**Background**

Growers with small, steep or wet fields cannot bring a tractor sprayer in, and spraying by knapsack exposes the worker. They need a battery hexacopter spraying drone that one person can carry to the field edge in a van, fill, fly and rinse. Operators already own flight packs and chargers, which the drone must use.

**Goals**

- Carry 10 L (10 kg) of liquid.
- Spray at least 2.2 L/min in all, at a supply pressure of 3.5 bar, without dripping after shut-off.
- Fly for 0.3 h on one charge, starting with a full tank and spraying it out, at a mean draw of no more than 2.6 kW.
- Weigh no more than 14.9 kg with packs and an empty tank, so that take-off stays below 25 kg.
- Stow without tools.
- Allow a damaged motor unit to be changed in the field without opening the central electronics.

**Constraints**

- Volume: 600 a year.
- Packs: two per drone, each 22.2 V, 22 Ah, 94 x 216 x 58 mm and 2.55 kg, with leads and a QS10-S plug at one end.
- Size in flight: within 2.0 m over the rotor tips and 700 mm high.
- Size stowed: within 850 x 850 mm on the floor, standing on its own feet.
- Filling: a clear opening of at least 90 mm.
- Loads: 167 N upward at each rotor; a level landing at 1.5 m/s with a full tank and stopped rotors, without lasting bends.
- Faults: a short circuit in one rotor's supply must leave the other five powered.
- Environment: crop chemicals, rain, dust and a daily rinse with a hose. Electronics must stay dry, and water that gets in must be able to leave.

**Design reasoning**

## What 27 kg asks of six rotors

I size for 27 kg at take-off, because my parts sum comes out above the target (see the last section). Hover needs 27 × 9.81 / 6 = 44 N from each rotor.

A 596 mm propeller sweeps 0.279 m², so the ideal power is 44 × √(44 / (2 × 1.2 × 0.279)) = 357 W. At a figure of merit of 0.7 the shaft needs about 510 W, which is 1.25 N m at 3,900 rpm. A direct-drive motor rated at 1.5 N m and 3.1 N m peak covers that without a reducer. Peak torque gives 44 × 3.1 / 1.25 = 109 N, or 2.5 times the weight. The brief's 167 N is about 1.5 times that again.

With 78 % for motor and controller, hover draws 6 × 510 / 0.78 = 3.9 kW.

## Three choices that set the layout

| Choice | Option | At the brief's limits | Result |
|---|---|---|---|
| Frame | Six radial tubes clamped at the hub | 167 N × 464 mm = 77 N m at the plate's edge, with about 46 mm of clamp outside the power box: 1.7 kN on each clamp | Rejected |
| | Two triangles of tubes, crossed as a star | Each tube joins two arms, so their lift moments balance within it; the middle stays free | Chosen |
| Stowing | Arms swing sideways | An arm reaches 403 mm past its hinge, but the next hinge is 250 mm away; pod and propeller are 79 mm tall and the levels only 38 mm apart | Collides |
| | Arms fold up | Lift opens the joint, so a latch carries 60 N m | Rejected |
| | Arms fold down | Lift shuts the joint | Chosen |
| Packs | Parallel, 22.2 V | 176 A in hover | Rejected |
| | Series, 44.4 V | 88 A in hover | Chosen |

The triangles cannot cross on one level. They lie above and below a 2 mm hub plate, with axes at 524 and 562 mm. Rotors stand 610 mm from the centre and from each other. Neighbouring tips pass 14 mm apart in plan, but also 38 mm apart in height.

## From rotor lift to hub

- **Arm tube, 28 × 1 mm.** At the socket's mouth, 167 N × 307 mm / 553 mm³ = 93 MPa.
- **Brace, 28 × 1.5 mm.** An arm's 61 N m at the Y joint splits over two braces, and half the lift adds to it: 61 / (2 cos 30°) + 84 N × 0.142 m = 47 N m at a crossing. The 10.2 mm holes for the bolts' sleeves leave about 440 mm³, hence 107 MPa. A hole's edge in carbon may see five times the whole tube's 47 N m / 785 mm³ = 60 MPa, so 300 MPa, where a tube with most fibres lengthwise bears roughly 600. In each brace the crossing bolt draws two saddles solid on a sleeve, which spares the tube the clamping force.
- **Y joint.** Three joints close a triangle, so a one-piece joint could not be assembled. Two shells close over the tube ends with three M4 screws.

## A fold that lift holds shut

The hinge lies 25.5 mm under the arm. Lift presses the socket's face on the Y, and the latch carries only the arm's weight on the ground and its jolt in a landing. The pin takes about 60 N m / 0.04 m = 1.5 kN. That bends it with 750 N × 8.5 mm / 21 mm³ = 300 MPa, and the disc springs' pull adds about 50; hardened 420 yields above 1,000.

Disc springs and a friction washer give an estimated 4.3 N m of drag against 3.1 N m of arm weight, so an unlatched arm stays where it is put.

The arms stop at 85°. Spray rods hang 300 mm below the arm axes and point at each other under the tank. At 85° their tips are about 10 mm apart; at 86° they touch.

## Liquid, packs and spray

The tank hangs between the legs. Its floor rises 16° to the rear, which drains it forward to the outlet and makes room for the pump above the folded rods. The packs lie in a recess on top. For removal they lift 58 mm and slide out over the filler cap.

Four nozzles hang under the side and rear rotors, so the drone does not fly into its own spray. Size 015 tips pass 0.59 × √(3.5 / 3) = 0.64 L/min each. The bought diaphragm pump gives 5 L/min at 3.5 bar. Diaphragm valves stop the drip.

A rubber root lets each rod give when it is knocked.

## Current, leads and water

Each arm has a 70 A fuse beside its socket on the distribution board, against a 52 A peak; the program leaves out that board's tracks and the small fuses for pump and electronics. There is no common fuse, since its failure would stop all six rotors. The two pack plugs are the isolator.

Leads run inside brace, joint and arm tube, with 110 mm of slack for the fold. The hub harness ends in a sealed socket inside the arm tube, where the motor pod plugs in. Hoses run under the arms.

Board and terminals sit in a sealed box with a vent and a drain valve. Each motor controller has a closed room with a gasket and its own drain. Rubber bushes have one tight hole for each lead.

## Pieces and how 600 a year makes them

| Pieces | Material | Process and what it asks |
|---|---|---|
| Hub, belly and deck plates, tray | 6061-T6 | Laser cut; flat parts |
| Braces, arm tubes | Carbon fibre in epoxy, with an outer ply of glass | Roll-wrapped, ground to 28 mm, sawn, drilled in jigs; cut edges sealed with epoxy, so that no carbon touches aluminium |
| Legs, skids | 7075-T6 | Sawn, drilled in jigs; main bolts on the neutral axis |
| Y shells, sockets, pods, saddles | A380 | Die cast, so walls have draft; the bores of sockets and pods and the Y's fold lugs are machined |
| Motor base, bell | 6061-T6 | Turned, drilled |
| Motor shaft; hinge pin | Stainless 303; 420 | Turned and ground; the pin hardened |
| Blades, latches, pod covers, hangers | PA6-GF30 | Injection moulded |
| Rim; power box | ASA; PC-ABS V0 | Injection moulded |
| Canopy | ASA | Thermoformed |
| Tank | HDPE | Rotomoulded; threaded necks and the bosses for hangers, pump and meter are turned and spin-welded |
| Filler cap | PP | Moulded, thread turned |
| Seals and pads | EPDM, foam, silicone | Moulded or die cut |

Stators, magnets, 6900 bearings, pump, flow meter, nozzles, fittings, avionics and connectors are bought.

Rotomoulding holds about 1 %, or 3.1 mm across the tank. None to four 1 mm shims at each hanger take that up, and slots take up the length.

## Building and repairing it

1. Draw the harness into each brace; stack braces, hub plate and rim.
2. Fit the belly plate with the power box and the leg sockets, bolt through the crossings, plug in the leads through the hatch, and close the Y shells.
3. Fit avionics and canopy, then legs, tank and skids.
4. Thread each arm over its harness and pin it.
5. Plug in each pod, push it on, key it and clamp it; add hoses, nozzles, propellers and packs.

To change a motor unit, free its hose where it has one, undo the key screw and two pinch screws, pull the pod off and unplug it.

## Verdict on each target

| Target | Verdict |
|---|---|
| 10 L | To be tested; horizontal slices of the tank add up to about 11 L |
| 2.2 L/min at 3.5 bar, no drip | 2.5 L/min calculated; flow and drip to be tested |
| 0.3 h, mean 2.6 kW | To be tested. At 16.5 kg empty, 4 min emptying at about 2.8 kW and 14 min at 1.86 kW average 2.1 kW: 0.62 of 0.98 kWh |
| 14.9 kg | **Missed: about 16.5 kg** |
| Stow without tools | Met: thumb latches |
| Motor unit changed in the field | Met: three screws at the pod and a plug in the arm tube; the hub stays shut |
| Existing packs | Met: a 192 × 216 mm pair in a 202 × 226 mm recess |
| 2.0 m, 700 mm | Met: 1,816 and 622 mm |
| 850 × 850 mm stowed | Met: about 740 × 670 mm |
| 90 mm opening | Met: 104 mm |
| 167 N at each rotor | To be tested: tubes and pin hold by calculation; the castings, and the tubes' bolt holes and clamps, need a proof load |
| Landing at 1.5 m/s | To be tested; estimated 330 MPa in legs and skids, which yield at 480; the arms' jolt on the nylon latches has still to be worked out |
| Short in one rotor's supply | To be tested: each arm has its own fuse, but it must clear before the common supply sags |
| Rinse, rain, dust and chemicals | To be tested; the pod covers' screws pass inside the gasket, so their heads and collars must keep water out too |

**Mass.** Arms 3.6, rotors and blades 1.6, nozzles 0.4, packs 5.1, and hub, gear and tank about 5.7 kg make roughly 16.5 kg. Below 25 kg the drone may carry only 8.5 L. Braces and arm tubes are of carbon, since aluminium ones of the same size weigh about 0.5 kg more, but they alone do not close the gap. The other 1.6 kg has to be sought piece by piece in arms, hub, gear and tank, and the model does not have these savings yet. If it cannot be found, the buyer must choose before release: about 8.5 L below 25 kg, or 10 L above it? At the target mass hover would draw 78 A, not 88.

**Blade roots.** At 6,300 rpm a blade pulls 0.039 kg × 0.12 m × 660² = 2.0 kN. Its nylon eye bears 2,000 / (8 × 6) = 42 MPa. This needs an overspeed and creep test.

**Slick ground.** With no friction at the skids, the leg tubes keep a margin, but a single M5 bolt at each leg's root would come close to yield. These four are therefore M6, which has 20.1 / 14.2 = 1.4 times the section. The other two crossing bolts are M6 as well, so that all braces, saddles and sleeves stay alike.

**Spray pattern.** Nozzles stand 305 and 610 mm to either side, so the middle gap is twice the outer ones. Coverage at working height must be measured.

design.py (build123d, millimetres) builds the pieces and their assembly, and ends with product, the parts list, where each made piece names the folder of its shop programs. Its other words: bodies: what moves as one, the first standing still; joins: how the copies of a body hold; joints: a tree, each at 0 in the pose drawn; stops: copies that meet at the end of a range; springs: their two ends; cables: drawn only; order: each copy with the way it comes from, and how far; show: about six seconds of the product at work; carries: the load of its use; yearly: how many are made in a year; spec: the ratings, loads, sizes and flows of such a product; drives: what moves each axis; tools: tool points with their payload; balances: it walks, flies, swims or balances. Part 1 of 4:

FILE: design.py
"""Six-rotor crop sprayer, 10 litres: two triangles of tubes that cross at the hub, six arms that fold down, four nozzles."""

import functools
import math

from build123d import *


def sin(degrees):
    return math.sin(math.radians(degrees))


def cos(degrees):
    return math.cos(math.radians(degrees))


def tan(degrees):
    return math.tan(math.radians(degrees))


def polar(radius, degrees):
    return radius * cos(degrees), radius * sin(degrees)


def hole(at, along, d, depth, **finish):
    """A drilled hole, to the depth of its full diameter. finish: tap, tap_depth, pitch, ream, countersink, or angle=180 for a flat floor."""
    return dict(at=tuple(at), along=tuple(along), d=d, depth=depth, **finish)


def tapped(at, along, size, length, depth=None):
    """A coarse metric thread; a through hole, unless it has a depth."""
    return hole(at, along, round(size - PITCH[size], 1), depth or length, tap=size, tap_depth=length)


UP, DOWN, ALONG_X, ALONG_Y = (0, 0, 1), (0, 0, -1), (1, 0, 0), (0, 1, 0)
PITCH = {3: 0.5, 4: 0.7, 5: 0.8, 6: 1}
DRAFT = 2  # die castings
GRIP = 0.04  # a plug or bush is so much larger than its seat
DOWEL_SEAT = 2.98  # reamed under size, so that it grips an ISO 2338 dowel of 3 m6
LEAD_IN = 0.5

# Star of braces. Arms are counted anticlockwise from +x; the odd ones are on the upper triangle
ROTOR_RADIUS = 610
STAR = 123  # from the centre to each brace
TUBE_D, TUBE_WALL, BRACE_WALL = 28, 1, 1.5
PLATE_T = 2
SADDLE_D, SADDLE_H, SADDLE_RIM = 20, 18, 7.5  # SADDLE_H: from a brace's axis to the plate
LOWER_Z = 524
HUB_Z = LOWER_Z + SADDLE_H
HUB_TOP = HUB_Z + PLATE_T
UPPER_Z = HUB_TOP + SADDLE_H
BELLY_TOP = LOWER_Z - SADDLE_H
BELLY_Z = BELLY_TOP - PLATE_T
CROSSING = STAR * tan(30)  # from the middle of a brace to each crossing
CROSSINGS = [polar(STAR / cos(30), 30 + 60 * k) for k in range(6)]
CROSSING_HOLE = 6.6
SLEEVE_D, CRUSH_SEAT, CRUSH_L = 10, 15, 29.96  # a crossing bolt draws two saddles solid on a sleeve, which spares the tube its force
Y_RADIUS = 2 * STAR  # where two braces point
BRACE_STOP, Y_SCREW_AT = 26, 40  # from that point, along a brace
BRACE_HALF = STAR * tan(60) - BRACE_STOP
BUSH_HOLE, LEAD_BUSH_L, LEAD_SQUEEZE = 14, 5.5, 0.2  # a rubber bush has a hole for each lead, which is so much smaller than the lead
ARM_LEADS = {"plus": (1.2, -3.6, 3.5), "minus": (1.2, 3.6, 3.5), "signal": (2.4, 0, 2)}  # place in the bush, and diameter
SMALL_LEADS = {name: (*polar(3.6, 60 * k - 30), 1.2 if name == "aerial" else 2) for k, name in enumerate(("plus", "minus", "light", "meter", "pump", "aerial"))}
BRACE_HOLES = [
    *[hole((x, 0, TUBE_D / 2), DOWN, SLEEVE_D + 0.2, TUBE_D) for x in (-CROSSING, CROSSING)],
    *[hole((s * (BRACE_HALF + BRACE_STOP - Y_SCREW_AT), 0, TUBE_D / 2), DOWN, 4.5, TUBE_D) for s in (-1, 1)],
    hole((0, TUBE_D / 2, 0), (0, -1, 0), BUSH_HOLE, 6),
]

# Hub: hexagons are given by half their width across flats
HUB_FLAT, HUB_CORNER = 146, 10
HATCH_FLAT, HATCH_SLOT = 58, (46, 88)  # through it a driver reaches power board and terminals
HATCH_NOTCH, LEAD_RISE_AT = (90, 28), 78  # a notch over each arm's plug lets two fingers in, and the leads pass clear of its edges
RIM_WALL, RIM_FOOT, RIM_HEAD, RIM_CORNER, RIM_H = 2.4, 143, 141, 14, 39
RIM_LIP, RIM_LIP_H, RIM_PAD_H = 133.8, 7, 4.8
PORT_R, HOOD_R = 16, 18.4
PORT_AT, PORT_SEAL_T, PORT_SQUEEZE = 93.5, 5, 0.35  # from the middle of a brace
RIM_BOSS_AT = (136.5, 28)  # out from the centre, and to each side
RIM_BOSSES = [polar(math.hypot(*RIM_BOSS_AT), a + s * math.degrees(math.atan2(*RIM_BOSS_AT[::-1]))) for a in (60, 180, 300) for s in (-1, 1)]
SEAL_T, SEAL_GAP, SEAL_FLATS = 3, 2, (134, 138.5)  # the rim's foot and the canopy's edge each squeeze a foam seal by a third
CANOPY_Z = HUB_TOP + RIM_H + SEAL_GAP
CANOPY_T, CANOPY_CORNER = 1.4, 22
CANOPY_ROWS = [(0, 135.7, CANOPY_CORNER), (5.5, 135.3, CANOPY_CORNER), (13, 117, 16), (17.5, 77, 12), (19.5, 73, 11), (23, 42, 8)]  # height, flat, corner radius; a low step frames the crest
CREST_ROWS = [(11, 69), (35, 14.5)]  # the three-pointed crest: height, from the centre to each side
CREST_RIBS = [(13, 131, 8), (35, 31, 6)]  # a rib along each of its ridges: height, reach, width
CANOPY_SCREW_Z = RIM_LIP_H - SEAL_GAP - RIM_PAD_H / 2  # above the canopy's edge
CANOPY_HOLES = [hole((*polar(137, 60 * k), CANOPY_SCREW_Z), (*polar(-1, 60 * k), 0), 2.5, 4) for k in range(6)]
RIM_HOLES = [hole((*polar(RIM_LIP, 60 * k), RIM_H + SEAL_GAP + CANOPY_SCREW_Z), (*polar(-1, 60 * k), 0), 1.7, 9) for k in range(6)]

# Under the canopy, and between the plates
DECK_T, DECK_LIFT = 1.5, 8
DECK_HALF = [(14, -104), (27, -76), (27, -52), (42, -26), (42, 26), (90, 34), (90, 52), (36, 52), (30, 66)]
DECK_POSTS = [(s * x, y) for s in (-1, 1) for x, y in ((16, -74), (66, 39))]
DECK_TOP = HUB_TOP + DECK_LIFT + DECK_T
STANDOFF_D = 4.2
BELLY_HALF = [(0, -86), (137, -86), (137, 86), (104, 126), (28, 164), (0, 164)]
BELLY_WINDOWS = [((0, -16), (148, 104)), *[window for s in (-1, 1) for window in (((s * 103, 0), (36, 104)), ((s * 66, 76), (60, 44)))]]
BOX_FOOT, BOX_HEAD, BOX_LIP, BOX_CORNER, BOX_WALL, BOX_SEAL_GAP = 96, 97, 100, 12, 2, 2  # the power box stands on the belly plate and seals against the hub plate
BOX_H, BOX_FLOOR, BOX_BOSS_H = HUB_Z - BELLY_TOP - BOX_SEAL_GAP, BELLY_TOP + BOX_WALL, 7
BOX_PORTS = [(60, 0), (180, 0), (300, 0), (120, -26)]  # bearing, and offset along the wall: three for the lower arms' leads, one for the small leads
BOX_PORT_AT, BOX_VENT_AT, BOX_DRAIN_AT, VALVE_HOLE = 96.7, (0, -56), (24, -58), 6
BOX_HOLES = [hole(Vector(BOX_LIP - 2, y, LOWER_Z - BELLY_TOP).rotate(Axis.Z, turn), (*polar(-1, turn), 0), BUSH_HOLE, 6) for turn, y in BOX_PORTS]
BOARD_T = 1.6
POWER_BOARD_FLAT, POWER_BOARD_T, POWER_BOARD_Z = 46, 2, BOX_FLOOR + BOX_BOSS_H
POWER_BOARD_POSTS = [polar(43, a) for a in (30, 150, 210, 330)]
ARM_FUSE_AT, ARM_FUSE_SIZE = 27, (10, 6, 4)
ARM_SOCKET_AT, ARM_PLUG_SIZE, ARM_PLUG_PITCH, ARM_PLUG_L, ARM_PIN_HOLE = 38, (16.5, 8), 8.4, 16, 3  # IC3: its contacts are pushed through the bushes on their leads, and then click into the housing
MAIN_PADS, MAIN_PAD_HOLE = {"plus": (-5.5, 6), "minus": (5.5, 6)}, 5.3  # for ferrules of 10 mm2
AUX_PADS = {"pump": (-26, 11), "module": (26, 11)}
AUX_PITCH = 6
MAIN_SOCKETS, MAIN_SIZE, MAIN_PITCH, MAIN_EARS = [(-15, 70), (15, 70)], (35, 16.5), 17, 23  # QS10; a copper link across their rear terminals puts the packs in series
MAIN_FLANGE, MAIN_POST, MAIN_DROP, MAIN_NOSE, MAIN_PLUG_L, TAB_T = 3, 10, 8, 14, 30, 0.8
LINK_W, LINK_T = 12, 2
MAIN_TEE_AT, SIDE_TEE_AT, SIDE_TEE_TURN = (0, 158), (92, 116), -20
TEE_R, TEE_REACH, TEE_EAR = 6.5, 20, (13, -11)
LIGHT_AT, SPRAY_SOCKET_AT, SPRAY_SOCKET_D = (6, 124), (-33, 131), 13  # Weipu SP13
CONTROLLER_AT, CONTROLLER_SIZE = (0, 4), (72, 48, 22)
MODULE_AT, MODULE_SIZE = (0, 48), (56, 28, 15)
RECEIVER_AT, RECEIVER_SIZE = (0, -42), (32, 30, 12)
AERIALS_AT, AERIAL_L, AERIAL_THREAD = {"deck": (-82, 43), "belly": (-14, 127)}, 42, (6.35, 0.706)  # SMA; both stand upright, one above the plates and one below
GNSS_AT, GNSS_SIZE, GNSS_MAST = (0, -90), (42, 14), 28  # the compass stands in the corner farthest from the main leads
PORT_YS, PORT_ZS, PLUG_SIZE, PLUG_DEPTH = (-12, 0, 12), (6, 15), (12, 8, 3.2), 6  # three-pin plugs, 2.54 pitch

# Y joint, about the point where its braces meet; +x runs out along the arm
SLEEVE_R, BORE_R, PASSAGE_R = 17, TUBE_D / 2, 12.5
BRANCH, Y_FACE, Y_GAP = 58, 4, 0.4  # Y_GAP: between the two shells
Y_WINDOW_AT, Y_WINDOW = 50, (6, 10)  # width, height of its sill
Y_BEAD, Y_LUG = (5, 0.7), (8, 6, 23)  # at each mouth: the bead's width and height; the lug's length, width and depth below the axis
Y_SEAT, Y_MIDDLE_SEAT = 20, 17  # screw heads below the axis
Y_SCREWS = [polar(Y_SCREW_AT, a) for a in (150, 210)]
Y_MIDDLE_SCREW = (-17, 0)
FOLD_RADIUS = Y_RADIUS + Y_FACE
HINGE_DROP, HINGE_D, LUG_R = 25.5, 6, 8.5
FOLD_STOP = 85  # the heel lands while the four nozzles, which point at each other under the tank, are still 10 apart
KNUCKLE_R, KNUCKLE_HALF, SOCKET_HEEL, BUSH_D, BUSH_L = 8.2, 7, 15, 8, 8
# The pin's journal presses two nested disc springs, and these the knuckle on a friction washer, with 1350 N: 4.3 N m of drag, where an arm weighs 3.1
DRAG_WASHER_T, DRAG_DISC_T, DRAG_DISC_RISE, DRAG_SQUEEZE, JOURNAL_D = 2.5, 0.9, 0.35, 0.17, 11
LUG_GAP, LUG_T = 2 * (KNUCKLE_HALF + DRAG_WASHER_T), 5
HEEL_PAD = (Y_FACE - SOCKET_HEEL, Y_FACE - LUG_R)  # where the socket's heel lands
TOOTH_FACE, TOOTH_TOP, TOOTH_W = -3, 23.5, 8
HINGE_HALF = LUG_GAP / 2 + LUG_T
Y_UPPER_HOLES = [*[tapped((x, y, Y_SEAT + 0.5), DOWN, 4, 8) for x, y in Y_SCREWS], tapped((*Y_MIDDLE_SCREW, Y_GAP / 2), UP, 4, 9.2, 11.2)]
Y_LOWER_HOLES = [hole((Y_FACE, -HINGE_HALF, -HINGE_DROP), ALONG_Y, JOURNAL_D - 0.2, LUG_T + 1, ream=JOURNAL_D), tapped((Y_FACE, HINGE_HALF, -HINGE_DROP), (0, -1, 0), HINGE_D, LUG_T)]
PIN_SHOULDER = KNUCKLE_HALF + 2 * DRAG_DISC_T + DRAG_DISC_RISE - DRAG_SQUEEZE  # from the arm's plane
PIN_R, PIN_L, PIN_THREAD, JOURNAL_R, JOURNAL_L, PIN_KEY = HINGE_D / 2 - 0.015, 28, 10.5, JOURNAL_D / 2 - 0.02, 7, (4, 3.5)  # PIN_KEY: hexagon socket
HINGE_PIN = [
    (0, JOURNAL_L), (JOURNAL_R - 0.5, JOURNAL_L), (JOURNAL_R, JOURNAL_L - 0.5), (JOURNAL_R, 0), (PIN_R, 0), (PIN_R, PIN_THREAD - PIN_L),
    (HINGE_D / 2, PIN_THREAD - PIN_L), (HINGE_D / 2, 0.7 - PIN_L), (HINGE_D / 2 - 0.7, -PIN_L), (0, -PIN_L),
]  # M6 at its tip
PIN_PILOT = hole((0, 0, JOURNAL_L), DOWN, PIN_KEY[0], PIN_KEY[1] + 0.5)

# Arm socket and latch, from the face at which the arm folds
SOCKET_L, SOCKET_STOP, ARM_BORE = 53, 8, TUBE_D + 0.15  # ground tube is held to 0.1 either way
SPINE_TOP, SPINE_HALF = 17.5, 8
SOCKET_WINDOW = (39, 9.5, 8, 7)  # x, z, length, height
PINCH_AT, PINCH_HALF, SLIT = (47, -20), 8, 1.5
SLIT_SAW_D, SLIT_SAW_AT = 40, (44, -29.5)
CROSS_BOLT_AT, CROSS_BOLT_SEAT = 24, 17.6
LATCH_PIVOT, LATCH_TRAVEL, LATCH_PLAY, EAR_HALF = (18, 22), 8, 0.4, 4.7  # the play takes up the tolerance of hook and tooth
LATCH_NOSE, LATCH_TAIL, LATCH_HALF, LATCH_TOP, LATCH_WALL = 30, 50, 8, 6, 2.4
LATCH_SKIRT = SPINE_TOP - 0.05 - LATCH_PIVOT[1]
SPRING_AT, SPRING_D, SPRING_WIRE, SPRING_SEAT = 34, 6, 0.7, 16.3
SPRING_L, SPRING_FREE = LATCH_PIVOT[1] + LATCH_TOP - LATCH_WALL - SPRING_SEAT, 12
SOCKET_HOLES = [
    hole((0, -KNUCKLE_HALF, -HINGE_DROP), ALONG_Y, BUSH_D - 0.2, 2 * KNUCKLE_HALF + 2, ream=BUSH_D),
    hole((LATCH_PIVOT[0], -EAR_HALF, LATCH_PIVOT[1]), ALONG_Y, 2.8, 2 * EAR_HALF + 2, ream=DOWEL_SEAT),
    hole((PINCH_AT[0], -PINCH_HALF, PINCH_AT[1]), ALONG_Y, 4.5, PINCH_HALF - 0.5),
    tapped((PINCH_AT[0], PINCH_HALF, PINCH_AT[1]), (0, -1, 0), 4, PINCH_HALF - 0.5),
    hole((CROSS_BOLT_AT, 0, -CROSS_BOLT_SEAT), UP, 3.4, 5),
    tapped((CROSS_BOLT_AT, 0, 24), DOWN, 3, 11),
]
SPRING_POCKET = hole((SPRING_AT, 0, SPINE_TOP), DOWN, SPRING_D + 0.6, SPINE_TOP - SPRING_SEAT, angle=180)
LATCH_HOLES = [hole((0, -LATCH_HALF, 0), ALONG_Y, 3.1, 2 * LATCH_HALF)]

# Motor pod, about the rotor's axis at the height of the arm's
POD_R, NOSE_R, NOSE_AT, POD_TAPER = 33, 14, 29, 20
POD_MOUTH, POD_FLARE, POD_STOP, POD_NECK, POD_ROOM = -90, -66, -44, -41, -38
POD_DECK, POD_CEILING, POD_EDGE, POD_WALL = 6, 3, -8, 2.8
POD_LUG_AT, POD_LUG_H, POD_SLIT_END = (-83, 19.2), 6, -62
LEAD_HOOD = (10, 14, 3)  # a hood on the deck covers the leads' way in
POD_WEEP_D, POD_WEEP_Z, COVER_DRAIN_AT = 3, -11, (25, 0)  # the arm tube drains beside the bush and the controller's room through a valve, spread or folded
POD_PLUG_AT, POD_PLUG_D, POD_PLUG_L, POD_PLUG_NOSE, POD_SOCKET_L = -116, 18, 24, (14, 12), 30  # the pod's leads end in a sealed plug, which lies in the arm tube
PLUG_COLLAR = (23, 5, 10)  # width, corner radius, thickness: water passes its flats
POD_KEY_AT, POD_KEY_SEAT = -56, 18.5  # a screw that enters a hole in the arm tube sets the rotor upright and keeps the pod on
POD_SINK, SINK_AT, SINK_SIZE, SINK_R = 1, 10.5, (14, 45), 15  # a pad under the deck shuts the motor's pilot and takes the transistors' heat
COVER_Z, COVER_WALL, COVER_SEAT = -19, 2, -11.5
POD_GASKET = (1, 0.8)  # free and squeezed
COVER_RIM = POD_EDGE - POD_GASKET[1]
COVER_SCREWS = [(36.8, 0), (-35.3, -12), (-35.3, 12)]
ARM_L = ROTOR_RADIUS + POD_STOP - FOLD_RADIUS - SOCKET_STOP
ARM_HOLES = [hole((CROSS_BOLT_AT - SOCKET_STOP, 0, TUBE_D / 2), DOWN, 3.1, TUBE_D), hole((ARM_L + POD_KEY_AT - POD_STOP, 0, -TUBE_D / 2), UP, 4.1, 3)]
CLIP_RADIUS, CLIP_W, HOSE_D, HOSE_DROP = 405, 6, 6, 19
CLIP_WALL, CLIP_EAR, CLIP_BOSS, CLIP_SCREW_DROP = 1.6, 3, 7, 26

# Motor 6215 and its controller: inside
MOTOR_SCREWS = [polar(16.5, 45 + 90 * k) for k in range(4)]
PHASES = [polar(24.5, a) for a in (-30, 0, 30)]
PILOT_D, BEARING_D, BEARING_W, SHAFT_D = 25, 22, 6, 10  # bearings 6900
BEARING_SEAT, SHAFT_SEAT, SHIM_T, STATOR_SEAT = BEARING_D - 0.004, SHAFT_D + 0.004, 0.2, 39  # K7 and k5, for bearings with C3 clearance
STATOR_D, STATOR_BORE, STATOR_Z, STATOR_H, COIL_END = 62, 28, 13, 15, 3.2
BEARING_Z = (POD_DECK, STATOR_Z + STATOR_H - BEARING_W)
TUBE_TOP = STATOR_Z + STATOR_H
SPACER = (14, SHAFT_D + 0.2, BEARING_Z[1] - BEARING_Z[0] - BEARING_W)  # between the inner rings: the shaft is pressed in past the balls
BELL_R, RING_BORE, RING_Z, RING_TOP, BELL_TOP = 34, 65.8, 10.5, 31.8, 36
BELL_UNDER, BELL_ROOF, BELL_TROUGH, BELL_VENT_Z = 28.4, 34, (17, 31), 33.4
ESC_R, ESC_REAR, ESC_GAP, ESC_PAD_T = 29, -30, 1, 1.2
ESC_TOP = POD_SINK - ESC_GAP  # solder joints have 3 of room under the deck
ESC_SCREWS = [(0, -24.7), (0, 24.7)]
ESC_SUPPLY = {"plus": (-24, -4.5), "minus": (-24, 4.5), "signal": (-27.8, 0)}
HUB_SCREWS = [(x, y) for x in (-9.5, 9.5) for y in (-6.5, 6.5)]
MOTOR_BASE = [
    (BEARING_D / 2 + 0.4, 4.5), (PILOT_D / 2 - 0.42, 4.5), (PILOT_D / 2 - 0.02, 4.9), (PILOT_D / 2 - 0.02, POD_DECK), (POD_R - 0.5, POD_DECK), (POD_R - 0.5, 8), (POD_R - 1, 8.5),
    (STATOR_SEAT / 2, 8.5), (STATOR_SEAT / 2, STATOR_Z), (STATOR_BORE / 2 - 0.025, STATOR_Z), (STATOR_BORE / 2 - 0.025, TUBE_TOP - 0.5), (STATOR_BORE / 2 - 0.525, TUBE_TOP),
    (BEARING_D / 2 + 0.4, TUBE_TOP), (BEARING_SEAT / 2, TUBE_TOP - 0.4), (BEARING_SEAT / 2, BEARING_Z[1]), (9.5, BEARING_Z[1]),
    (9.5, BEARING_Z[0] + BEARING_W), (BEARING_SEAT / 2, BEARING_Z[0] + BEARING_W), (BEARING_SEAT / 2, 4.9),
]
MOTOR_BASE_HOLES = [*[tapped((x, y, POD_DECK), UP, 3, STATOR_Z - POD_DECK) for x, y in MOTOR_SCREWS], *[hole((x, y, POD_DECK), UP, 4, 2.5) for x, y in PHASES]]
BELL = [
    (SHAFT_D / 2 - 0.01, TUBE_TOP), (6.6, TUBE_TOP), (6.6, BELL_UNDER), (RING_BORE / 2 - 0.33, BELL_UNDER), (RING_BORE / 2 - 0.03, BELL_UNDER + 0.3), (RING_BORE / 2 - 0.03, RING_TOP),
    (BELL_R, RING_TOP), (BELL_R, BELL_TOP - 1), (BELL_R - 1, BELL_TOP), (SHAFT_D / 2 + 0.5, BELL_TOP), (SHAFT_D / 2 - 0.01, BELL_TOP - 0.5),
]
BELL_HOLES = [*[tapped((x, y, BELL_TOP), DOWN, 3, BELL_TOP - BELL_UNDER) for x, y in HUB_SCREWS], *[hole((*polar(BELL_R, 30 * k), BELL_VENT_Z), (*polar(-1, 30 * k), 0), 2, 4) for k in range(12)]]
SHAFT_HEAD, CIRCLIP_Z = 14, POD_DECK - SHIM_T - 1
SHAFT = [
    (0, BELL_TOP + 2.5), (SHAFT_HEAD / 2 - 0.53, BELL_TOP + 2.5), (SHAFT_HEAD / 2 - 0.03, BELL_TOP + 2), (SHAFT_HEAD / 2 - 0.03, BELL_TOP), (SHAFT_SEAT / 2, BELL_TOP),
    (SHAFT_SEAT / 2, CIRCLIP_Z + 1.1), (4.8, CIRCLIP_Z + 1.1), (4.8, CIRCLIP_Z), (SHAFT_SEAT / 2, CIRCLIP_Z), (SHAFT_SEAT / 2, 3.9), (SHAFT_SEAT / 2 - 0.4, 3.5), (0, 3.5),
]  # groove for a circlip DIN 471
POD_HOLES = [
    *[hole((x, y, POD_SINK), UP, 3.4, POD_DECK - POD_SINK, countersink=6.8) for x, y in MOTOR_SCREWS],
    *[hole((x, y, POD_DECK), DOWN, 4, POD_DECK - POD_CEILING) for x, y in PHASES],
    *[tapped((x, y, ESC_TOP), UP, 3, POD_DECK - ESC_TOP) for x, y in ESC_SCREWS],
    *[tapped((x, y, POD_EDGE), UP, 3, 7, 9) for x, y in COVER_SCREWS],
    *[hole((POD_LUG_AT[0], s * POD_LUG_AT[1], POD_LUG_H), DOWN, 3.4, POD_LUG_H - 0.5) for s in (-1, 1)],
    *[tapped((POD_LUG_AT[0], s * POD_LUG_AT[1], -POD_LUG_H), UP, 3, POD_LUG_H - 0.5) for s in (-1, 1)],
    tapped((POD_KEY_AT, 0, -POD_KEY_SEAT), UP, 4, POD_KEY_SEAT - TUBE_D / 2 + 1),
]

# Folding propeller, 596 across
PROP_TURN = [91, 90, 93, 95, 91, 88]  # each rotor's angle to its arm
PIVOT_AT, PROP_HUB_W, PROP_HUB_T, PROP_HUB_SINK = 20, 22, 8.5, 5.7
ROOT_R, ROOT_T, WASHER_T, PROP_PLATE_T, PROP_PLATE_R = 13, 6, 1.6, 2.5, 10
DISC_GAP, DISC_H, BLADE_SLEEVE_D, BLADE_SLEEVE_BORE = 1.25, 0.9, 8, 5.1  # the bolt is tight on a sleeve; two disc springs, pressed into this gap, set the blade's drag with 135 N
PROP_HUB_TOP = BELL_TOP + PROP_HUB_T
BLADE_Z = PROP_HUB_TOP + DISC_GAP + WASHER_T + ROOT_T / 2
PROP_PLATE_Z = BLADE_Z + ROOT_T / 2 + WASHER_T
BLADE_ROWS = [  # from the pivot: leading edge, trailing edge, pitch angle, thickness, camber, rise
    (4, 11, -11, 0, 5.6, 0, 0), (17, 12, -13, 4, 5.6, 0, 0), (34, 13.5, -22, 15, 5, 0.8, 0), (56, 15, -32, 21, 4.4, 1.8, 0), (84, 15, -31.5, 19, 4.1, 1.8, 0.5),
    (130, 13.5, -27.5, 14, 3.6, 1.6, 1.5), (190, 11, -21, 10, 2.9, 1.2, 2.5), (245, 8.5, -13.5, 8, 2.2, 0.8, 3.5), (278, 6.5, -8, 7, 1.7, 0.4, 4),
]
BLADE_STEPS, TRAILING_T = 20, 0.9
BLADE_SWING = (130, 138)  # back until it meets the hub, forward until it meets its fellow

# Nozzle and its rod, below the arm's axis
ROOT_D, ROOT_H, ROOT_STUD, HEAD_STUD, ROOT_DISC, ROOT_THREAD = 20, 15, 12, 18, 1.5, 6  # rubber root
ROOT_INSERT, ROOT_BOSS_TOP, ROD_NUT_T = (7, 10), -4.8, 5.2  # the nut locks the head with its inlet toward the hose
ROD_HEAD_D, ROD_HEAD_TOP, ROD_HEAD_L = 16, COVER_Z - ROOT_H - ROD_NUT_T, 57
ROD_NECK_D, ROD_NECK_L, ROD_FLATS, ROD_FLATS_END = 9.6, 3, 13, 12  # nut and neck leave 8.2 for one spanner, and a second holds the head by its flats
INLET_DROP, INLET_ANGLE, INLET_SEAT, INLET_STEM = 41, 30, 7, 22
ROD_HEAD = [
    (0, 0), (ROD_NECK_D / 2 - 0.3, 0), (ROD_NECK_D / 2, -0.3), (ROD_NECK_D / 2, -ROD_NECK_L), (ROD_HEAD_D / 2 - 0.5, -ROD_NECK_L), (ROD_HEAD_D / 2, -ROD_NECK_L - 0.5),
    (ROD_HEAD_D / 2, 1.5 - ROD_HEAD_L), (ROD_HEAD_D / 2 - 1, -ROD_HEAD_L), (0, -ROD_HEAD_L),
]
ROD_D, ROD_BORE, ROD_THREAD, ROD_PITCH, ROD_CHAMFER = 12, 9, 9, 1, 0.7  # M12 x 1 at both ends
NOZZLE_TOP, VALVE_Z, CAP_TOP, TIP_Z = -190, -240, -272, -294
ROD_TOP = ROD_HEAD_TOP - ROD_HEAD_L + ROD_THREAD
ROD_L = ROD_TOP - NOZZLE_TOP + ROD_THREAD
INLET_WAY = (-cos(INLET_ANGLE), 0, sin(INLET_ANGLE))
ROD_HEAD_HOLES = [
    tapped((0, 0, 0), DOWN, ROOT_THREAD, HEAD_STUD - 3, HEAD_STUD),
    hole((0, 0, -ROD_HEAD_L), UP, 11, ROD_THREAD + 3, tap=ROD_D, pitch=ROD_PITCH, tap_depth=ROD_THREAD + 1, angle=180),
    hole((0, 0, -ROD_HEAD_L), UP, 4, ROD_HEAD_L - INLET_DROP + 3),
]
ROD_HEAD_INLET = [
    hole(Vector(0, 0, -INLET_DROP) + Vector(INLET_WAY) * 13, -Vector(INLET_WAY), 10, 13 - INLET_SEAT, angle=180),
    tapped(Vector(0, 0, -INLET_DROP) + Vector(INLET_WAY) * INLET_SEAT, -Vector(INLET_WAY), 5, 5.5, 7.5),
]

# Landing gear; places on a leg are measured down it from the belly plate.
# 27 kg that land at 1.5 m/s bend the legs with 330 MPa on a slick floor and the skids with 330 on one that grips; their 7075 yields at 480
LEG_D, LEG_WALL, SKID_WALL, LEG_SPLAY = 20, 1.2, 1, 19
FOAM_D, FOAM_L, FOAM_AT, FOAM_END = 38, 152, 108, 7
SKID_Z = FOAM_D / 2
SKID_X = STAR + (BELLY_Z - SKID_Z) * tan(LEG_SPLAY)
SKID_HALF = FOAM_AT + FOAM_L - FOAM_END
LEG_SPAN = (BELLY_Z - SKID_Z) / cos(LEG_SPLAY)
LEG_SOCKET_D, LEG_SOCKET_L, LEG_TOP, LEG_BOLT_AT = 25, 52, 22, 38
DOWEL_AT = 8
BALL_R, BALL_FLAT, BALL_NECK, SPIGOT_L, SPIGOT_BOLT = 14, 13.3, 13, 26, 16
SPIGOT_R = LEG_D / 2 - LEG_WALL - 0.1
LEG_L = LEG_SPAN - BALL_NECK - LEG_TOP
HANGER_AT, HANGER_D, HANGER_L, HANGER_SEAT, HANGER_STUB = 178, 25, 26, -17.6, 17  # its screw lies behind the leg
# The tank is moulded to 1 % either way: none to four shims under each hanger take up 3.1 across it. Along it the bosses stand in holes from one jig, and slots
# take up the rest; the hangers are screwed tight on a gauge with the legs' spacing, whose bars are drilled for the key
HANGER_SHIMS, HANGER_SHIM_T, HANGER_FLOAT, HANGER_WASHER = 2, 1, 1, (12, 6.4, 1.6)
HANGER_HOLES = [hole((0, -HANGER_D / 2, 0), ALONG_Y, 4.2, HANGER_D)]
LEG_HOLES = [
    *[hole((0, -LEG_D / 2, LEG_TOP - z), ALONG_Y, 4.2, LEG_D) for z in (LEG_BOLT_AT, HANGER_AT)],  # on the neutral axis of a landing
    hole((LEG_D / 2, 0, SPIGOT_BOLT - LEG_L), (-1, 0, 0), 4.2, 3),
]
SKID_HOLES = [hole((-LEG_D / 2, y, 0), ALONG_X, 4.2, LEG_D) for y in (-CROSSING, CROSSING)]  # on the neutral axis likewise
PLUMB = Vector(-sin(LEG_SPLAY), 0, -cos(LEG_SPLAY))  # straight down, as a leg sees it
LEVEL = Vector(cos(LEG_SPLAY), 0, -sin(LEG_SPLAY))
LEG_SOCKET_HOLES = [
    hole((0, 0, -LEG_SOCKET_L), UP, LEG_D, LEG_SOCKET_L - LEG_TOP, ream=LEG_D + 0.1),
    tapped((0, 0, 0), PLUMB, 6, 11, 14),
    hole(LEVEL * DOWEL_AT, PLUMB, 2.8, 8, ream=DOWEL_SEAT),
    hole((0, -LEG_SOCKET_D / 2, -LEG_BOLT_AT), ALONG_Y, 4.2, LEG_SOCKET_D),
]
SKID_TEE_HOLES = [
    hole((0, -BALL_R, 0), ALONG_Y, LEG_D, 2 * BALL_R, ream=LEG_D + 0.1),
    hole(LEVEL * BALL_R, -LEVEL, 4.2, 2 * BALL_R),
    tapped((SPIGOT_R, 0, BALL_NECK + SPIGOT_BOLT), (-1, 0, 0), 4, 12, 14),
]

# Tank. A facet is a point on it, the bearing of its outward normal from +x, and how far that looks up; each has its mirror image in x
TANK_WALL, TANK_EDGE, TANK_BLEND = 3, 7, 4
TANK_DECK, TANK_FLOOR, TANK_REAR = 384, 208, 177
FLANK = (156, 0, 318)
KEEL, KEEL_RISE = (0, -82, TANK_FLOOR), 16
TANK_FACETS = [
    ((0, 0, TANK_DECK), 0, 90), ((0, 0, TANK_FLOOR), 0, -90), (FLANK, 0, LEG_SPLAY), ((162, 0, 297), 0, -43),
    ((128, -103, TANK_DECK), -40, 35), ((0, -133, TANK_DECK), -90, 50), ((158, -139, 318), -61, -17), ((0, -186, 280), -90, -19), ((0, -177, 251), -90, -47),
    (KEEL, 90, KEEL_RISE - 90), ((0, TANK_REAR, 325), 90, 0), ((160, 127, 305), 42, 3), ((160, 127, 298), 57, -28),
]
BELT_FACETS = [((0, 0, 315), 0, 90), ((169, 0, 305), 0, 2), ((166, 0, 296), 0, -41), ((0, 0, 290), 0, -90), ((0, -104, 305), -90, 2), ((0, 104, 305), 90, 2)]
NOSE_W, NOSE_TOP, NOSE_ROOT, CHIN = 138, 381, -105, ((0, -247, 352), -90, -42)
CHIN_BAND = [((0, -194, 280), -90, -19), ((0, -180, 248), -90, -47)]  # the nose runs on under its chin as a raised band
BAY_SIZE, BAY_Y, BAY_FLOOR = (202, 226), 12, 352.5
DRAIN_X, DRAIN_W, DRAIN_FALL = 56, 22, 3  # two gutters drain the bay to the rear
GRIP_W, GRIP_FOOT, GRIP_DEPTH = 56, 342, 6
FILLER_Y, FILLER_D, FILLER_PITCH, FILLER_TOP = -199, 115, 4, 409
FILLER_DEPTH, CAP_MOUTH = 2.2, 2.5
CAP_D, CAP_H, CAP_ROOF, CAP_FLUTES = 122, 22, 2.8, 14
FILLER_GASKET, OUTLET_GASKET, VENT_D = (3, 2.1), (2, 1.7), 6  # foam and rubber, free and squeezed
CAP_Z = FILLER_TOP + FILLER_GASKET[1]
CAP_CORE_R, CAP_LEDGE, CAP_RELIEF = FILLER_D / 2 - FILLER_DEPTH, 1.2, 5  # the ledge holds the gasket
OUTLET_Y, OUTLET_D, OUTLET_PITCH, OUTLET_Z = -107, 36, 2, 191
FILLER_MOUTH, FILLER_BORE, FILLER_THREAD, OUTLET_MOUTH, OUTLET_BORE, OUTLET_THREAD = 112, 104, 17.5, 25, 20, 11.5
FILLER_NECK, OUTLET_NECK = (
    [(bore / 2, h), (d / 2 - chamfer, h), (d / 2, h - chamfer), (d / 2, 2.5), (d / 2 + 2.5, 2.5), (d / 2 + 2.5, 0), (mouth / 2 - 0.05, 0), (mouth / 2 - 0.05, 0.5 - TANK_WALL), (mouth / 2 - 0.55, -TANK_WALL), (bore / 2, -TANK_WALL)]
    for d, bore, mouth, h, chamfer in ((FILLER_D, FILLER_BORE, FILLER_MOUTH, FILLER_TOP - NOSE_TOP, FILLER_DEPTH), (OUTLET_D, OUTLET_BORE, OUTLET_MOUTH, TANK_FLOOR - OUTLET_Z, 1))
)  # z = 0 on the tank's skin
STRAINER_FLANGE = (23.6, 1.3)  # it lies inside the gasket, which bears on the neck itself
OUTLET_SEAT = OUTLET_Z - OUTLET_GASKET[1]
OUTLET_CAP_D, OUTLET_CAP_DEPTH, OUTLET_CAP_FLOOR, G_QUARTER = 42, 13, 9, (13.16, 1.337)
OUTLET_CAP = [
    (5.9, 0), (OUTLET_D / 2, 0), (OUTLET_D / 2, OUTLET_CAP_DEPTH - 1), (OUTLET_D / 2 + 1, OUTLET_CAP_DEPTH), (OUTLET_CAP_D / 2 - 0.5, OUTLET_CAP_DEPTH),
    (OUTLET_CAP_D / 2, OUTLET_CAP_DEPTH - 0.5), (OUTLET_CAP_D / 2, -3), (12, -OUTLET_CAP_FLOOR), (5.9, -OUTLET_CAP_FLOOR),
]
HANGER_REACH = (STAR + HANGER_AT * sin(LEG_SPLAY) - FLANK[0]) * cos(LEG_SPLAY) + (BELLY_Z - HANGER_AT * cos(LEG_SPLAY) - FLANK[2]) * sin(LEG_SPLAY)  # from a leg to the flank
INSERTS = {4: (10, 2.5, 6, 10), 6: (15, 1.5, 9, 13)}  # flange, its thickness, seat, length in the seat
INSERT_ROOM = 1
BOSSES, BOSS_FLANGE_T = {4: (16, 12), 6: (18, 14)}, 2  # flange, and hole in the tank. The mould takes no loose cores, so seats across its pull are spin-welded in
HANGER_FOOT = HANGER_REACH - BOSS_FLANGE_T - INSERTS[6][1] - HANGER_SHIMS * HANGER_SHIM_T
PUMP_AT, PUMP_FEET = (-8, 200), [(x, y) for x in (-2, 46) for y in (-31, 31)]  # across and up the keel
METER_AT, METER_EARS, METER_PORTS = (-25, 325), [(-23, 0), (23, 0)], 26
TRAY_SIZE, TRAY_T, PAD_T = (190, 212), 1.5, 6  # the pad holds the packs 2 clear of the screw heads
TRAY_HOLE, TRAY_WASHER = 6.6, (12, 4.3, 1.6)  # each insert may lie 1.3 off its place
TRAY_SCREWS = [(x, y) for x in (-78, 78) for y in (-90, 90)]
TRAY_WINDOWS = [((x, y), (52, 44)) for x in (-40, 40) for y in (-62, 32)] + [((x, -15), (52, 26)) for x in (-40, 40)]
TRAY_Z = BAY_FLOOR + INSERTS[4][1]
PACK_SIZE, PACK_GAP = (94, 216, 58), 4
PACK_Z = TRAY_Z + TRAY_T + PAD_T
STRAP_W, STRAP_T, STRAPS_AT = 20, 0.8, (6, 70)  # from the middle of the bay
PUMP_AXIS, PUMP_PORTS, METER_REACH = 28, -44, 24

LOW, HIGH = (Align.CENTER, Align.CENTER, Align.MIN), (Align.CENTER, Align.CENTER, Align.MAX)
BOTH = (-1, 1)


def turned(profile):
    """The solid of a half section (radius, z) about Z."""
    with BuildPart() as piece:
        with BuildSketch(Plane.XZ):
            with BuildLine():
                Polyline(*profile, close=True)
            make_face()
        revolve(axis=Axis.Z)
    return piece.part


def core_pin(d, length):
    return turned([(0, 0), (d / 2, 0), (d / 2, length), (0, length)])


def drilled(holes):
    """What the holes take away; threads stand at their major diameter."""
    solids = []
    for h in holes:
        r, depth = h.get("ream", h["d"]) / 2, h["depth"]
        point = 0 if h.get("angle") == 180 else h["d"] / 2 / tan(59)
        wall = [(r, -1), (r, depth)]
        if "tap" in h:
            wall = [(h["tap"] / 2, -1), (h["tap"] / 2, h["tap_depth"])] + [(r, h["tap_depth"]), (r, depth)] * (depth > h["tap_depth"])
        if "countersink" in h:
            wall = [(h["countersink"] / 2, -1), (h["countersink"] / 2, 0), (r, h["countersink"] / 2 - r), (r, depth)]
        solids.append(Plane(h["at"], z_dir=h["along"]) * turned([(0, -1), *wall, (0, depth + point)]))
    return solids


def hexagon(flat, corner, z=0):
    """A hexagon with round corners, one of which points to -y."""
    with BuildSketch(Plane.XY.offset(z)) as outline:
        RegularPolygon(flat, 6, major_radius=False, rotation=30)
        fillet(outline.vertices(), corner)
    return outline.sketch


def tube(d, wall, length, plane, holes=()):
    with BuildPart() as piece:
        with BuildSketch(plane):
            Circle(d / 2)
            Circle(d / 2 - wall, mode=Mode.SUBTRACT)
        extrude(amount=length)
        if holes:
            add(drilled(holes), mode=Mode.SUBTRACT)
    return piece.part


def ring(outer, inner, thickness):
    return tube(outer, (outer - inner) / 2, thickness, Plane.XY)


# ---------------------------------------------------------------- hub
def make_hub_plate():
    with BuildPart() as plate:
        extrude(hexagon(HUB_FLAT, HUB_CORNER), amount=PLATE_T)
        with BuildSketch():
            with Locations(*CROSSINGS):
                Circle(CROSSING_HOLE / 2)
            with Locations(*RIM_BOSSES):
                Circle(1.6)
            with Locations(*DECK_POSTS):
                Circle(STANDOFF_D / 2)
        extrude(amount=PLATE_T, mode=Mode.SUBTRACT)
        with BuildSketch() as hatch:
            RegularPolygon(HATCH_FLAT, 6, major_radius=False, rotation=30)
            Rectangle(*HATCH_SLOT, align=(Align.CENTER, Align.MIN))
            with PolarLocations(HATCH_NOTCH[0] / 2, 6):
                Rectangle(*HATCH_NOTCH)
            fillet(hatch.vertices(), 3)
        extrude(amount=PLATE_T, mode=Mode.SUBTRACT)
    return plate.part


def tee_places():
    """The main tee and the two side tees, under the belly plate."""
    z, (x, y) = BELLY_Z - TEE_R, SIDE_TEE_AT
    return [Location((*MAIN_TEE_AT, z)), Location((x, y, z), (0, 0, SIDE_TEE_TURN)), Location((-x, y, z), (0, 0, -SIDE_TEE_TURN))]


def main_places():
    """The packs' sockets on the power box's floor, turned so that the left one's minus and the right one's plus lie to the rear."""
    return [Location((x, y, BOX_FLOOR), (0, 0, -90 * s)) for s, (x, y) in zip(BOTH, MAIN_SOCKETS)]


def main_cutouts():
    with BuildSketch() as cutouts:
        with Locations(*MAIN_SOCKETS):
            RectangleRounded(MAIN_SIZE[1] + 0.8, MAIN_SIZE[0] + 0.8, 1)
            with Locations((0, -MAIN_EARS), (0, MAIN_EARS)):
                Circle(1.7)
    return cutouts.sketch


def tee_screws():
    return [tuple((place * Pos(*TEE_EAR)).position)[:2] for place in tee_places()]


def make_belly_plate():  # ties the legs and carries the power box and the tees
    with BuildPart() as plate:
        with BuildSketch() as outline:
            Polygon(*BELLY_HALF[1:-1], *[(-x, y) for x, y in BELLY_HALF[-2:0:-1]], align=None)
            fillet(outline.vertices(), 10)
            for at, size in BELLY_WINDOWS:
                with Locations(at):
                    RectangleRounded(*size, 8, mode=Mode.SUBTRACT)
            with Locations(*[at for at in CROSSINGS if at[1] > -STAR]):
                Circle(CROSSING_HOLE / 2, mode=Mode.SUBTRACT)
            with Locations(*[(s * (STAR + DOWEL_AT), y * CROSSING) for s in BOTH for y in BOTH], *tee_screws()):
                Circle(1.65, mode=Mode.SUBTRACT)
            with Locations(AERIALS_AT["belly"]):
                Circle(AERIAL_THREAD[0] / 2 + 0.125, mode=Mode.SUBTRACT)
            with Locations(SPRAY_SOCKET_AT):
                Circle(SPRAY_SOCKET_D / 2 + 0.2, mode=Mode.SUBTRACT)
            with Locations(LIGHT_AT):
                Circle(4, mode=Mode.SUBTRACT)
            add(main_cutouts(), mode=Mode.SUBTRACT)
        extrude(amount=PLATE_T)
    return plate.part


@functools.cache
def box_room():
    """What the power box holds, less the bosses for the board."""
    with BuildPart() as room:
        loft([hexagon(BOX_FOOT - BOX_WALL, BOX_CORNER - BOX_WALL, BOX_WALL), hexagon(BOX_HEAD - BOX_WALL, BOX_CORNER - BOX_WALL, BOX_H)])
        with Locations(*[(x, y, BOX_WALL) for x, y in POWER_BOARD_POSTS]):
            Cone(3.2, 3, BOX_BOSS_H, align=LOW, mode=Mode.SUBTRACT)
            Cone(1.1, 1.2, BOX_BOSS_H, align=LOW)
    return room.part


@functools.cache
def box_moulding():
    with BuildPart() as box:
        loft([hexagon(BOX_FOOT, BOX_CORNER), hexagon(BOX_HEAD, BOX_CORNER, BOX_H)])
        extrude(hexagon(BOX_LIP, BOX_CORNER + 3, BOX_H - BOX_WALL), amount=BOX_WALL)
        add(box_room(), mode=Mode.SUBTRACT)
        extrude(main_cutouts(), amount=BOX_WALL, mode=Mode.SUBTRACT)
        with Locations(BOX_VENT_AT, BOX_DRAIN_AT):
            Cylinder(VALVE_HOLE / 2, BOX_WALL, align=LOW, mode=Mode.SUBTRACT)
    return box.part


def make_power_box():  # keeps spray and wash water off power board and terminals
    with BuildPart() as box:
        add(box_moulding())
        add(drilled(BOX_HOLES), mode=Mode.SUBTRACT)
    return box.part


def make_box_seal():
    with BuildPart() as seal:
        extrude(hexagon(BOX_LIP, BOX_CORNER + 3), amount=SEAL_T)
        extrude(hexagon(BOX_HEAD - BOX_WALL, BOX_CORNER - BOX_WALL), amount=SEAL_T, mode=Mode.SUBTRACT)
    return seal.part


def make_series_link():
    with BuildPart() as link:
        with BuildSketch():
            SlotCenterToCenter(2 * MAIN_SOCKETS[1][0], LINK_W)
            with Locations(*[(x, 0) for x, _ in MAIN_SOCKETS]):
                Circle(2.65, mode=Mode.SUBTRACT)
        extrude(amount=LINK_T)
    return link.part


def bush_pins(leads):
    return [Pos(x, y, -2) * core_pin(d - LEAD_SQUEEZE, LEAD_BUSH_L + 2) for x, y, d in leads.values()]


def lead_bush(leads):  # seals and grips each lead; its flange lies on z = 0
    r = BUSH_HOLE / 2
    with BuildPart() as bush:
        add(turned([(0, -1.5), (r + 1.9, -1.5), (r + 2, 0), (r + 0.45, 0), (r + 0.3, LEAD_BUSH_L - 1), (r - 0.3, LEAD_BUSH_L), (0, LEAD_BUSH_L)]))
        add(bush_pins(leads), mode=Mode.SUBTRACT)
    return bush.part


def make_lead_bush():
    return lead_bush(ARM_LEADS)


def make_small_lead_bush():
    return lead_bush(SMALL_LEADS)


def make_brace():
    return tube(TUBE_D, BRACE_WALL, 2 * BRACE_HALF, Plane.YZ.offset(-BRACE_HALF), BRACE_HOLES)


def make_saddle():
    with BuildPart() as saddle:
        Cone(SADDLE_D / 2, SADDLE_D / 2 - SADDLE_RIM * tan(DRAFT), SADDLE_RIM, align=LOW)
        with Locations((0, 0, SADDLE_H)):
            Cylinder(TUBE_D / 2, 2 * SADDLE_D, rotation=(0, 90, 0), mode=Mode.SUBTRACT)
        Cone(CROSSING_HOLE / 2, CROSSING_HOLE / 2 + SADDLE_RIM * tan(4), SADDLE_RIM, align=LOW, mode=Mode.SUBTRACT)
        with Locations((0, 0, SADDLE_H - CRUSH_SEAT)):
            Cone(SLEEVE_D / 2 + 0.15, SLEEVE_D / 2 + 0.15 + SADDLE_RIM * tan(4), SADDLE_RIM, align=LOW, mode=Mode.SUBTRACT)
    return saddle.part


def make_crush_sleeve():
    return ring(SLEEVE_D, CROSSING_HOLE, CRUSH_L)

def port_face(hand, side):
    """A port seal's outer or inner face, which lies along the rim's wall."""
    normal = Vector(hand * cos(30), -sin(30), 0) * side
    return Plane(normal * PORT_SEAL_T / 2, z_dir=normal)


def port_seal(hand):  # shuts the rim's port round a brace, which runs along x
    r = PORT_R + PORT_SQUEEZE
    foot = r + SADDLE_H * tan(1)
    with BuildPart() as seal:
        with BuildSketch(Plane.YZ):
            with BuildLine():
                Polyline((-r, 0), (-foot, SEAL_GAP - SADDLE_H), (foot, SEAL_GAP - SADDLE_H), (r, 0))
                ThreePointArc((r, 0), (0, r), (-r, 0))
            make_face()
            Circle(TUBE_D / 2 - PORT_SQUEEZE, mode=Mode.SUBTRACT)
        extrude(amount=20, both=True)
        for side in BOTH:
            split(bisect_by=port_face(hand, side), keep=Keep.BOTTOM)
    return seal.part


def make_port_seal_left():
    return port_seal(1)


def make_port_seal_right():
    return port_seal(-1)


def arches(radius):
    """Six tunnels along the upper braces, open below, through the rim's corners."""
    z = UPPER_Z - HUB_TOP
    with BuildPart() as tunnels:
        for turn in (0, 120, 240):
            for side in BOTH:
                with BuildSketch(Plane(Rot(0, 0, turn) * Location(Plane.XZ.offset(-side * 60)))):
                    with BuildLine():
                        foot = radius + (z + 1) * tan(1)
                        Polyline((STAR - radius, z), (STAR - foot, -1), (STAR + foot, -1), (STAR + radius, z))
                        ThreePointArc((STAR + radius, z), (STAR, z + radius), (STAR - radius, z))
                    make_face()
                extrude(amount=-side * 60)
    return tunnels.part


def rim_room():
    """What the rim's wall and shoulder enclose."""
    inner = RIM_LIP - RIM_WALL
    with BuildPart() as room:
        loft([hexagon(RIM_FOOT - RIM_WALL, RIM_CORNER - RIM_WALL, SEAL_GAP), hexagon(RIM_HEAD - RIM_WALL, RIM_CORNER - RIM_WALL, RIM_H - RIM_WALL)])
        loft([hexagon(inner, CANOPY_CORNER - 4, RIM_H - RIM_WALL), hexagon(inner - 0.2, CANOPY_CORNER - 4, RIM_H + RIM_LIP_H)])
    return room.part


def rim_wells():
    """They core the rim's bosses out from above, and lie under the seal."""
    return [Pos(x, y) * turned([(0, 14), (1.4, 14), (1.8, RIM_H), (0, RIM_H)]) for x, y in RIM_BOSSES]


@functools.cache
def rim_moulding():
    with BuildPart() as hoods:
        add(arches(HOOD_R))
        loft([hexagon(HUB_FLAT - 0.3, HUB_CORNER + 1, SEAL_GAP), hexagon(HUB_FLAT - 1, HUB_CORNER + 1, RIM_H)], mode=Mode.INTERSECT)
    with BuildPart() as rim:
        loft([hexagon(RIM_FOOT, RIM_CORNER, SEAL_GAP), hexagon(RIM_HEAD, RIM_CORNER, RIM_H)])
        chamfer(rim.edges().group_by(Axis.Z)[-1], 1.2)
        loft([hexagon(RIM_LIP, CANOPY_CORNER - 2, RIM_H), hexagon(RIM_LIP - 0.2, CANOPY_CORNER - 2, RIM_H + RIM_LIP_H)])
        extrude(hexagon(HUB_FLAT, HUB_CORNER, SEAL_GAP), amount=RIM_WALL)
        add(hoods.part)
        add(rim_room(), mode=Mode.SUBTRACT)
        add(arches(PORT_R), mode=Mode.SUBTRACT)
        for turn in (60, 180, 300):  # bosses that lean on the wall, screwed from under the hub plate
            for side in BOTH:
                for z, wall, width in ((SEAL_GAP, RIM_FOOT, 6.2), (RIM_H - RIM_WALL, RIM_HEAD, 7)):
                    with BuildSketch(Plane(Rot(0, 0, turn) * Pos(wall - 0.6, side * RIM_BOSS_AT[1], z))):
                        RectangleRounded(wall - 0.6 - RIM_BOSS_AT[0] + width / 2, width, 0.8, align=(Align.MAX, Align.CENTER))
                loft()
        with Locations(*RIM_BOSSES):  # their feet stand on the plate, which sets the seal's squeeze
            Cone(2.9, 3, SEAL_GAP, align=LOW)
            Cone(1.2, 1.1, 12, align=LOW, mode=Mode.SUBTRACT)
        add(rim_wells(), mode=Mode.SUBTRACT)
        with BuildSketch(Plane.XY.offset(RIM_H + RIM_LIP_H)):  # pads for the canopy's screws
            with PolarLocations(RIM_LIP - 4.5, 6):
                Rectangle(7.4, 8)
        extrude(amount=-RIM_PAD_H, taper=1)
    return rim.part


def make_hub_rim():
    with BuildPart() as rim:
        add(rim_moulding())
        add(drilled(RIM_HOLES), mode=Mode.SUBTRACT)
    return rim.part


def make_rim_seal():
    with BuildPart() as seal:
        extrude(hexagon(HUB_FLAT, HUB_CORNER), amount=SEAL_T)
        extrude(hexagon(RIM_FOOT - RIM_WALL, RIM_CORNER - RIM_WALL), amount=SEAL_T, mode=Mode.SUBTRACT)
    return seal.part


def make_canopy_seal():
    with BuildPart() as seal:
        extrude(hexagon(SEAL_FLATS[1], CANOPY_CORNER), amount=SEAL_T)
        extrude(hexagon(SEAL_FLATS[0], CANOPY_CORNER - 2), amount=SEAL_T, mode=Mode.SUBTRACT)
    return seal.part


def canopy_form(wall):
    """The canopy as a solid, or with a wall the room under it."""
    with BuildPart() as form:
        rows = [hexagon(flat - wall * (1, 1, 0.25, 0.3, 0.3, 0.1)[k], corner - wall, z - wall * (0, 0.35, 1, 1, 1, 1)[k]) for k, (z, flat, corner) in enumerate(CANOPY_ROWS)]
        loft(rows, ruled=True)
        for z, side in CREST_ROWS:
            with BuildSketch(Plane.XY.offset(z - wall)) as crest:
                RegularPolygon(side - 0.2 * wall, 3, major_radius=False, rotation=-90)
                fillet(crest.vertices(), 3)
        loft(ruled=True)
        for turn in (30, 150, 270):
            for z, reach, width in CREST_RIBS:
                with BuildSketch(Plane(Rot(0, 0, turn) * Pos(0, 0, z - wall))):
                    RectangleRounded(reach, width - 1.2 * wall, 0.4 * (width - 1.2 * wall), align=(Align.MIN, Align.CENTER))
            loft(ruled=True)
    return form.part


def make_canopy():
    with BuildPart() as canopy:
        add(canopy_form(0))
        add(canopy_form(CANOPY_T), mode=Mode.SUBTRACT)
        add(drilled(CANOPY_HOLES), mode=Mode.SUBTRACT)
    return canopy.part


def make_avionics_deck():
    with BuildPart() as deck:
        with BuildSketch() as outline:
            Polygon(*DECK_HALF, *[(-x, y) for x, y in DECK_HALF[::-1]], align=None)
            fillet(outline.vertices(), 5)
            with Locations(AERIALS_AT["deck"]):
                Circle(AERIAL_THREAD[0] / 2 + 0.125, mode=Mode.SUBTRACT)
            with Locations(*DECK_POSTS):
                Circle(1.65, mode=Mode.SUBTRACT)
            with Locations(CONTROLLER_AT):
                RectangleRounded(44, 24, 6, mode=Mode.SUBTRACT)
        extrude(amount=DECK_T)
    return deck.part


def make_power_board():
    with BuildPart() as board:
        extrude(hexagon(POWER_BOARD_FLAT, 4), amount=POWER_BOARD_T)
        with BuildSketch():
            with Locations(*POWER_BOARD_POSTS):
                Circle(1.6)
            with Locations(*MAIN_PADS.values()):
                Circle(MAIN_PAD_HOLE / 2)
            with Locations(*AUX_PADS.values()):
                with Locations((-AUX_PITCH / 2, 0), (AUX_PITCH / 2, 0)):
                    Circle(1)
            with PolarLocations(ARM_SOCKET_AT, 6):
                with Locations((0, -ARM_PLUG_PITCH / 2), (0, ARM_PLUG_PITCH / 2)):
                    Circle(ARM_PIN_HOLE / 2)
        extrude(amount=POWER_BOARD_T, mode=Mode.SUBTRACT)
    return board.part


# ---------------------------------------------------------------- fold joint
def branches(radius, start, end):
    """Two cylinders along the braces, mitred on the arm's plane."""
    with BuildPart() as pair:
        with BuildSketch(Plane((*polar(start, 150), 0), x_dir=(*polar(1, 60), 0), z_dir=(*polar(1, 150), 0))):
            Circle(radius)
        extrude(amount=end - start)
        split(bisect_by=Plane.XZ, keep=Keep.BOTTOM)
        mirror(about=Plane.XZ)
    return pair.part


def y_blank(side):
    """One half of the Y's outside: side 1 above the axis, -1 below."""
    with BuildPart() as blank:
        add(branches(SLEEVE_R, -20, BRANCH + 2))
        width, height = Y_BEAD
        bead = turned([(0, BRANCH - width), (SLEEVE_R - height, BRANCH - width), (SLEEVE_R + height, BRANCH - width + 2 * height), (SLEEVE_R + height, BRANCH + 2), (0, BRANCH + 2)])
        add([Rot(0, 0, turn) * Rot(0, 90, 0) * bead for turn in (150, 210)])
        split(bisect_by=Plane.XY.offset(side * Y_GAP / 2), keep=Keep.TOP if side > 0 else Keep.BOTTOM)
        split(bisect_by=Plane.YZ.offset(Y_FACE), keep=Keep.BOTTOM)
        for turn in (150, 210):
            split(bisect_by=Plane((*polar(BRANCH, turn), 0), z_dir=(*polar(1, turn), side * tan(DRAFT))), keep=Keep.BOTTOM)
    return blank.part


def y_room(side):
    """The seats of both braces, and the way for the leads between them."""
    with BuildPart() as room:
        add(branches(PASSAGE_R, -20, BRANCH + 4))
        with BuildPart() as seats:
            add(branches(BORE_R, BRACE_STOP - 1, BRANCH + 4))
            for turn in (150, 210):
                stop = Plane((*polar(BRACE_STOP - 0.8, turn), 0), z_dir=(*polar(1, turn), -side * tan(3)))
                with Locations(stop):
                    with Locations((0, 0, -2)):
                        Cylinder(BORE_R + 0.5, 4, mode=Mode.SUBTRACT)
        with Locations(Location(Y_MIDDLE_SCREW, (90 - 90 * side, 0, 0))):
            Cone(4.2, 4.2 + 15 * tan(3), 15, align=LOW, mode=Mode.SUBTRACT)
    return room.part


def y_windows():
    with BuildPart() as windows:
        for turn in (150, 210):
            with BuildSketch(Plane((*polar(Y_WINDOW_AT, turn), Y_WINDOW[1]), x_dir=(*polar(1, turn), 0), z_dir=UP)):
                Rectangle(Y_WINDOW[0], 2 * SLEEVE_R - 2)
            extrude(amount=SLEEVE_R, taper=-4)
    return windows.part


@functools.cache
def y_upper_casting():
    with BuildPart() as tooth:
        with BuildSketch(Plane.XY.offset(SLEEVE_R - 3)):
            with Locations((TOOTH_FACE - 0.3, 0)):
                Rectangle(Y_FACE - TOOTH_FACE + 2, TOOTH_W + 0.6, align=(Align.MIN, Align.CENTER))
        extrude(amount=TOOTH_TOP - SLEEVE_R + 3, taper=DRAFT)
        split(bisect_by=Plane((TOOTH_FACE + 1.8, 0, TOOTH_TOP), z_dir=(sin(37), 0, cos(37))), keep=Keep.BOTTOM)  # lifts the latch as the arm closes
        split(bisect_by=Plane.YZ.offset(Y_FACE), keep=Keep.BOTTOM)
    with BuildPart() as shell:
        add(y_blank(1))
        add(tooth.part)
        with Locations(*[(x, y, 12) for x, y in Y_SCREWS]):
            Cone(5.2, 4, Y_SEAT - 11.5, align=LOW)
        add(y_room(1), mode=Mode.SUBTRACT)
        add(y_windows(), mode=Mode.SUBTRACT)
    return shell.part


def make_y_upper():
    with BuildPart() as shell:
        add(y_upper_casting())
        add(drilled(Y_UPPER_HOLES), mode=Mode.SUBTRACT)
    return shell.part


def y_screw_holes():
    return [Pos(x, y) * turned([(0, -seat), (2.2, -seat), (2.2 + seat * tan(2.5), Y_GAP / 2), (0, Y_GAP / 2)]) for (x, y), seat in (*[(at, Y_SEAT) for at in Y_SCREWS], (Y_MIDDLE_SCREW, Y_MIDDLE_SEAT))]
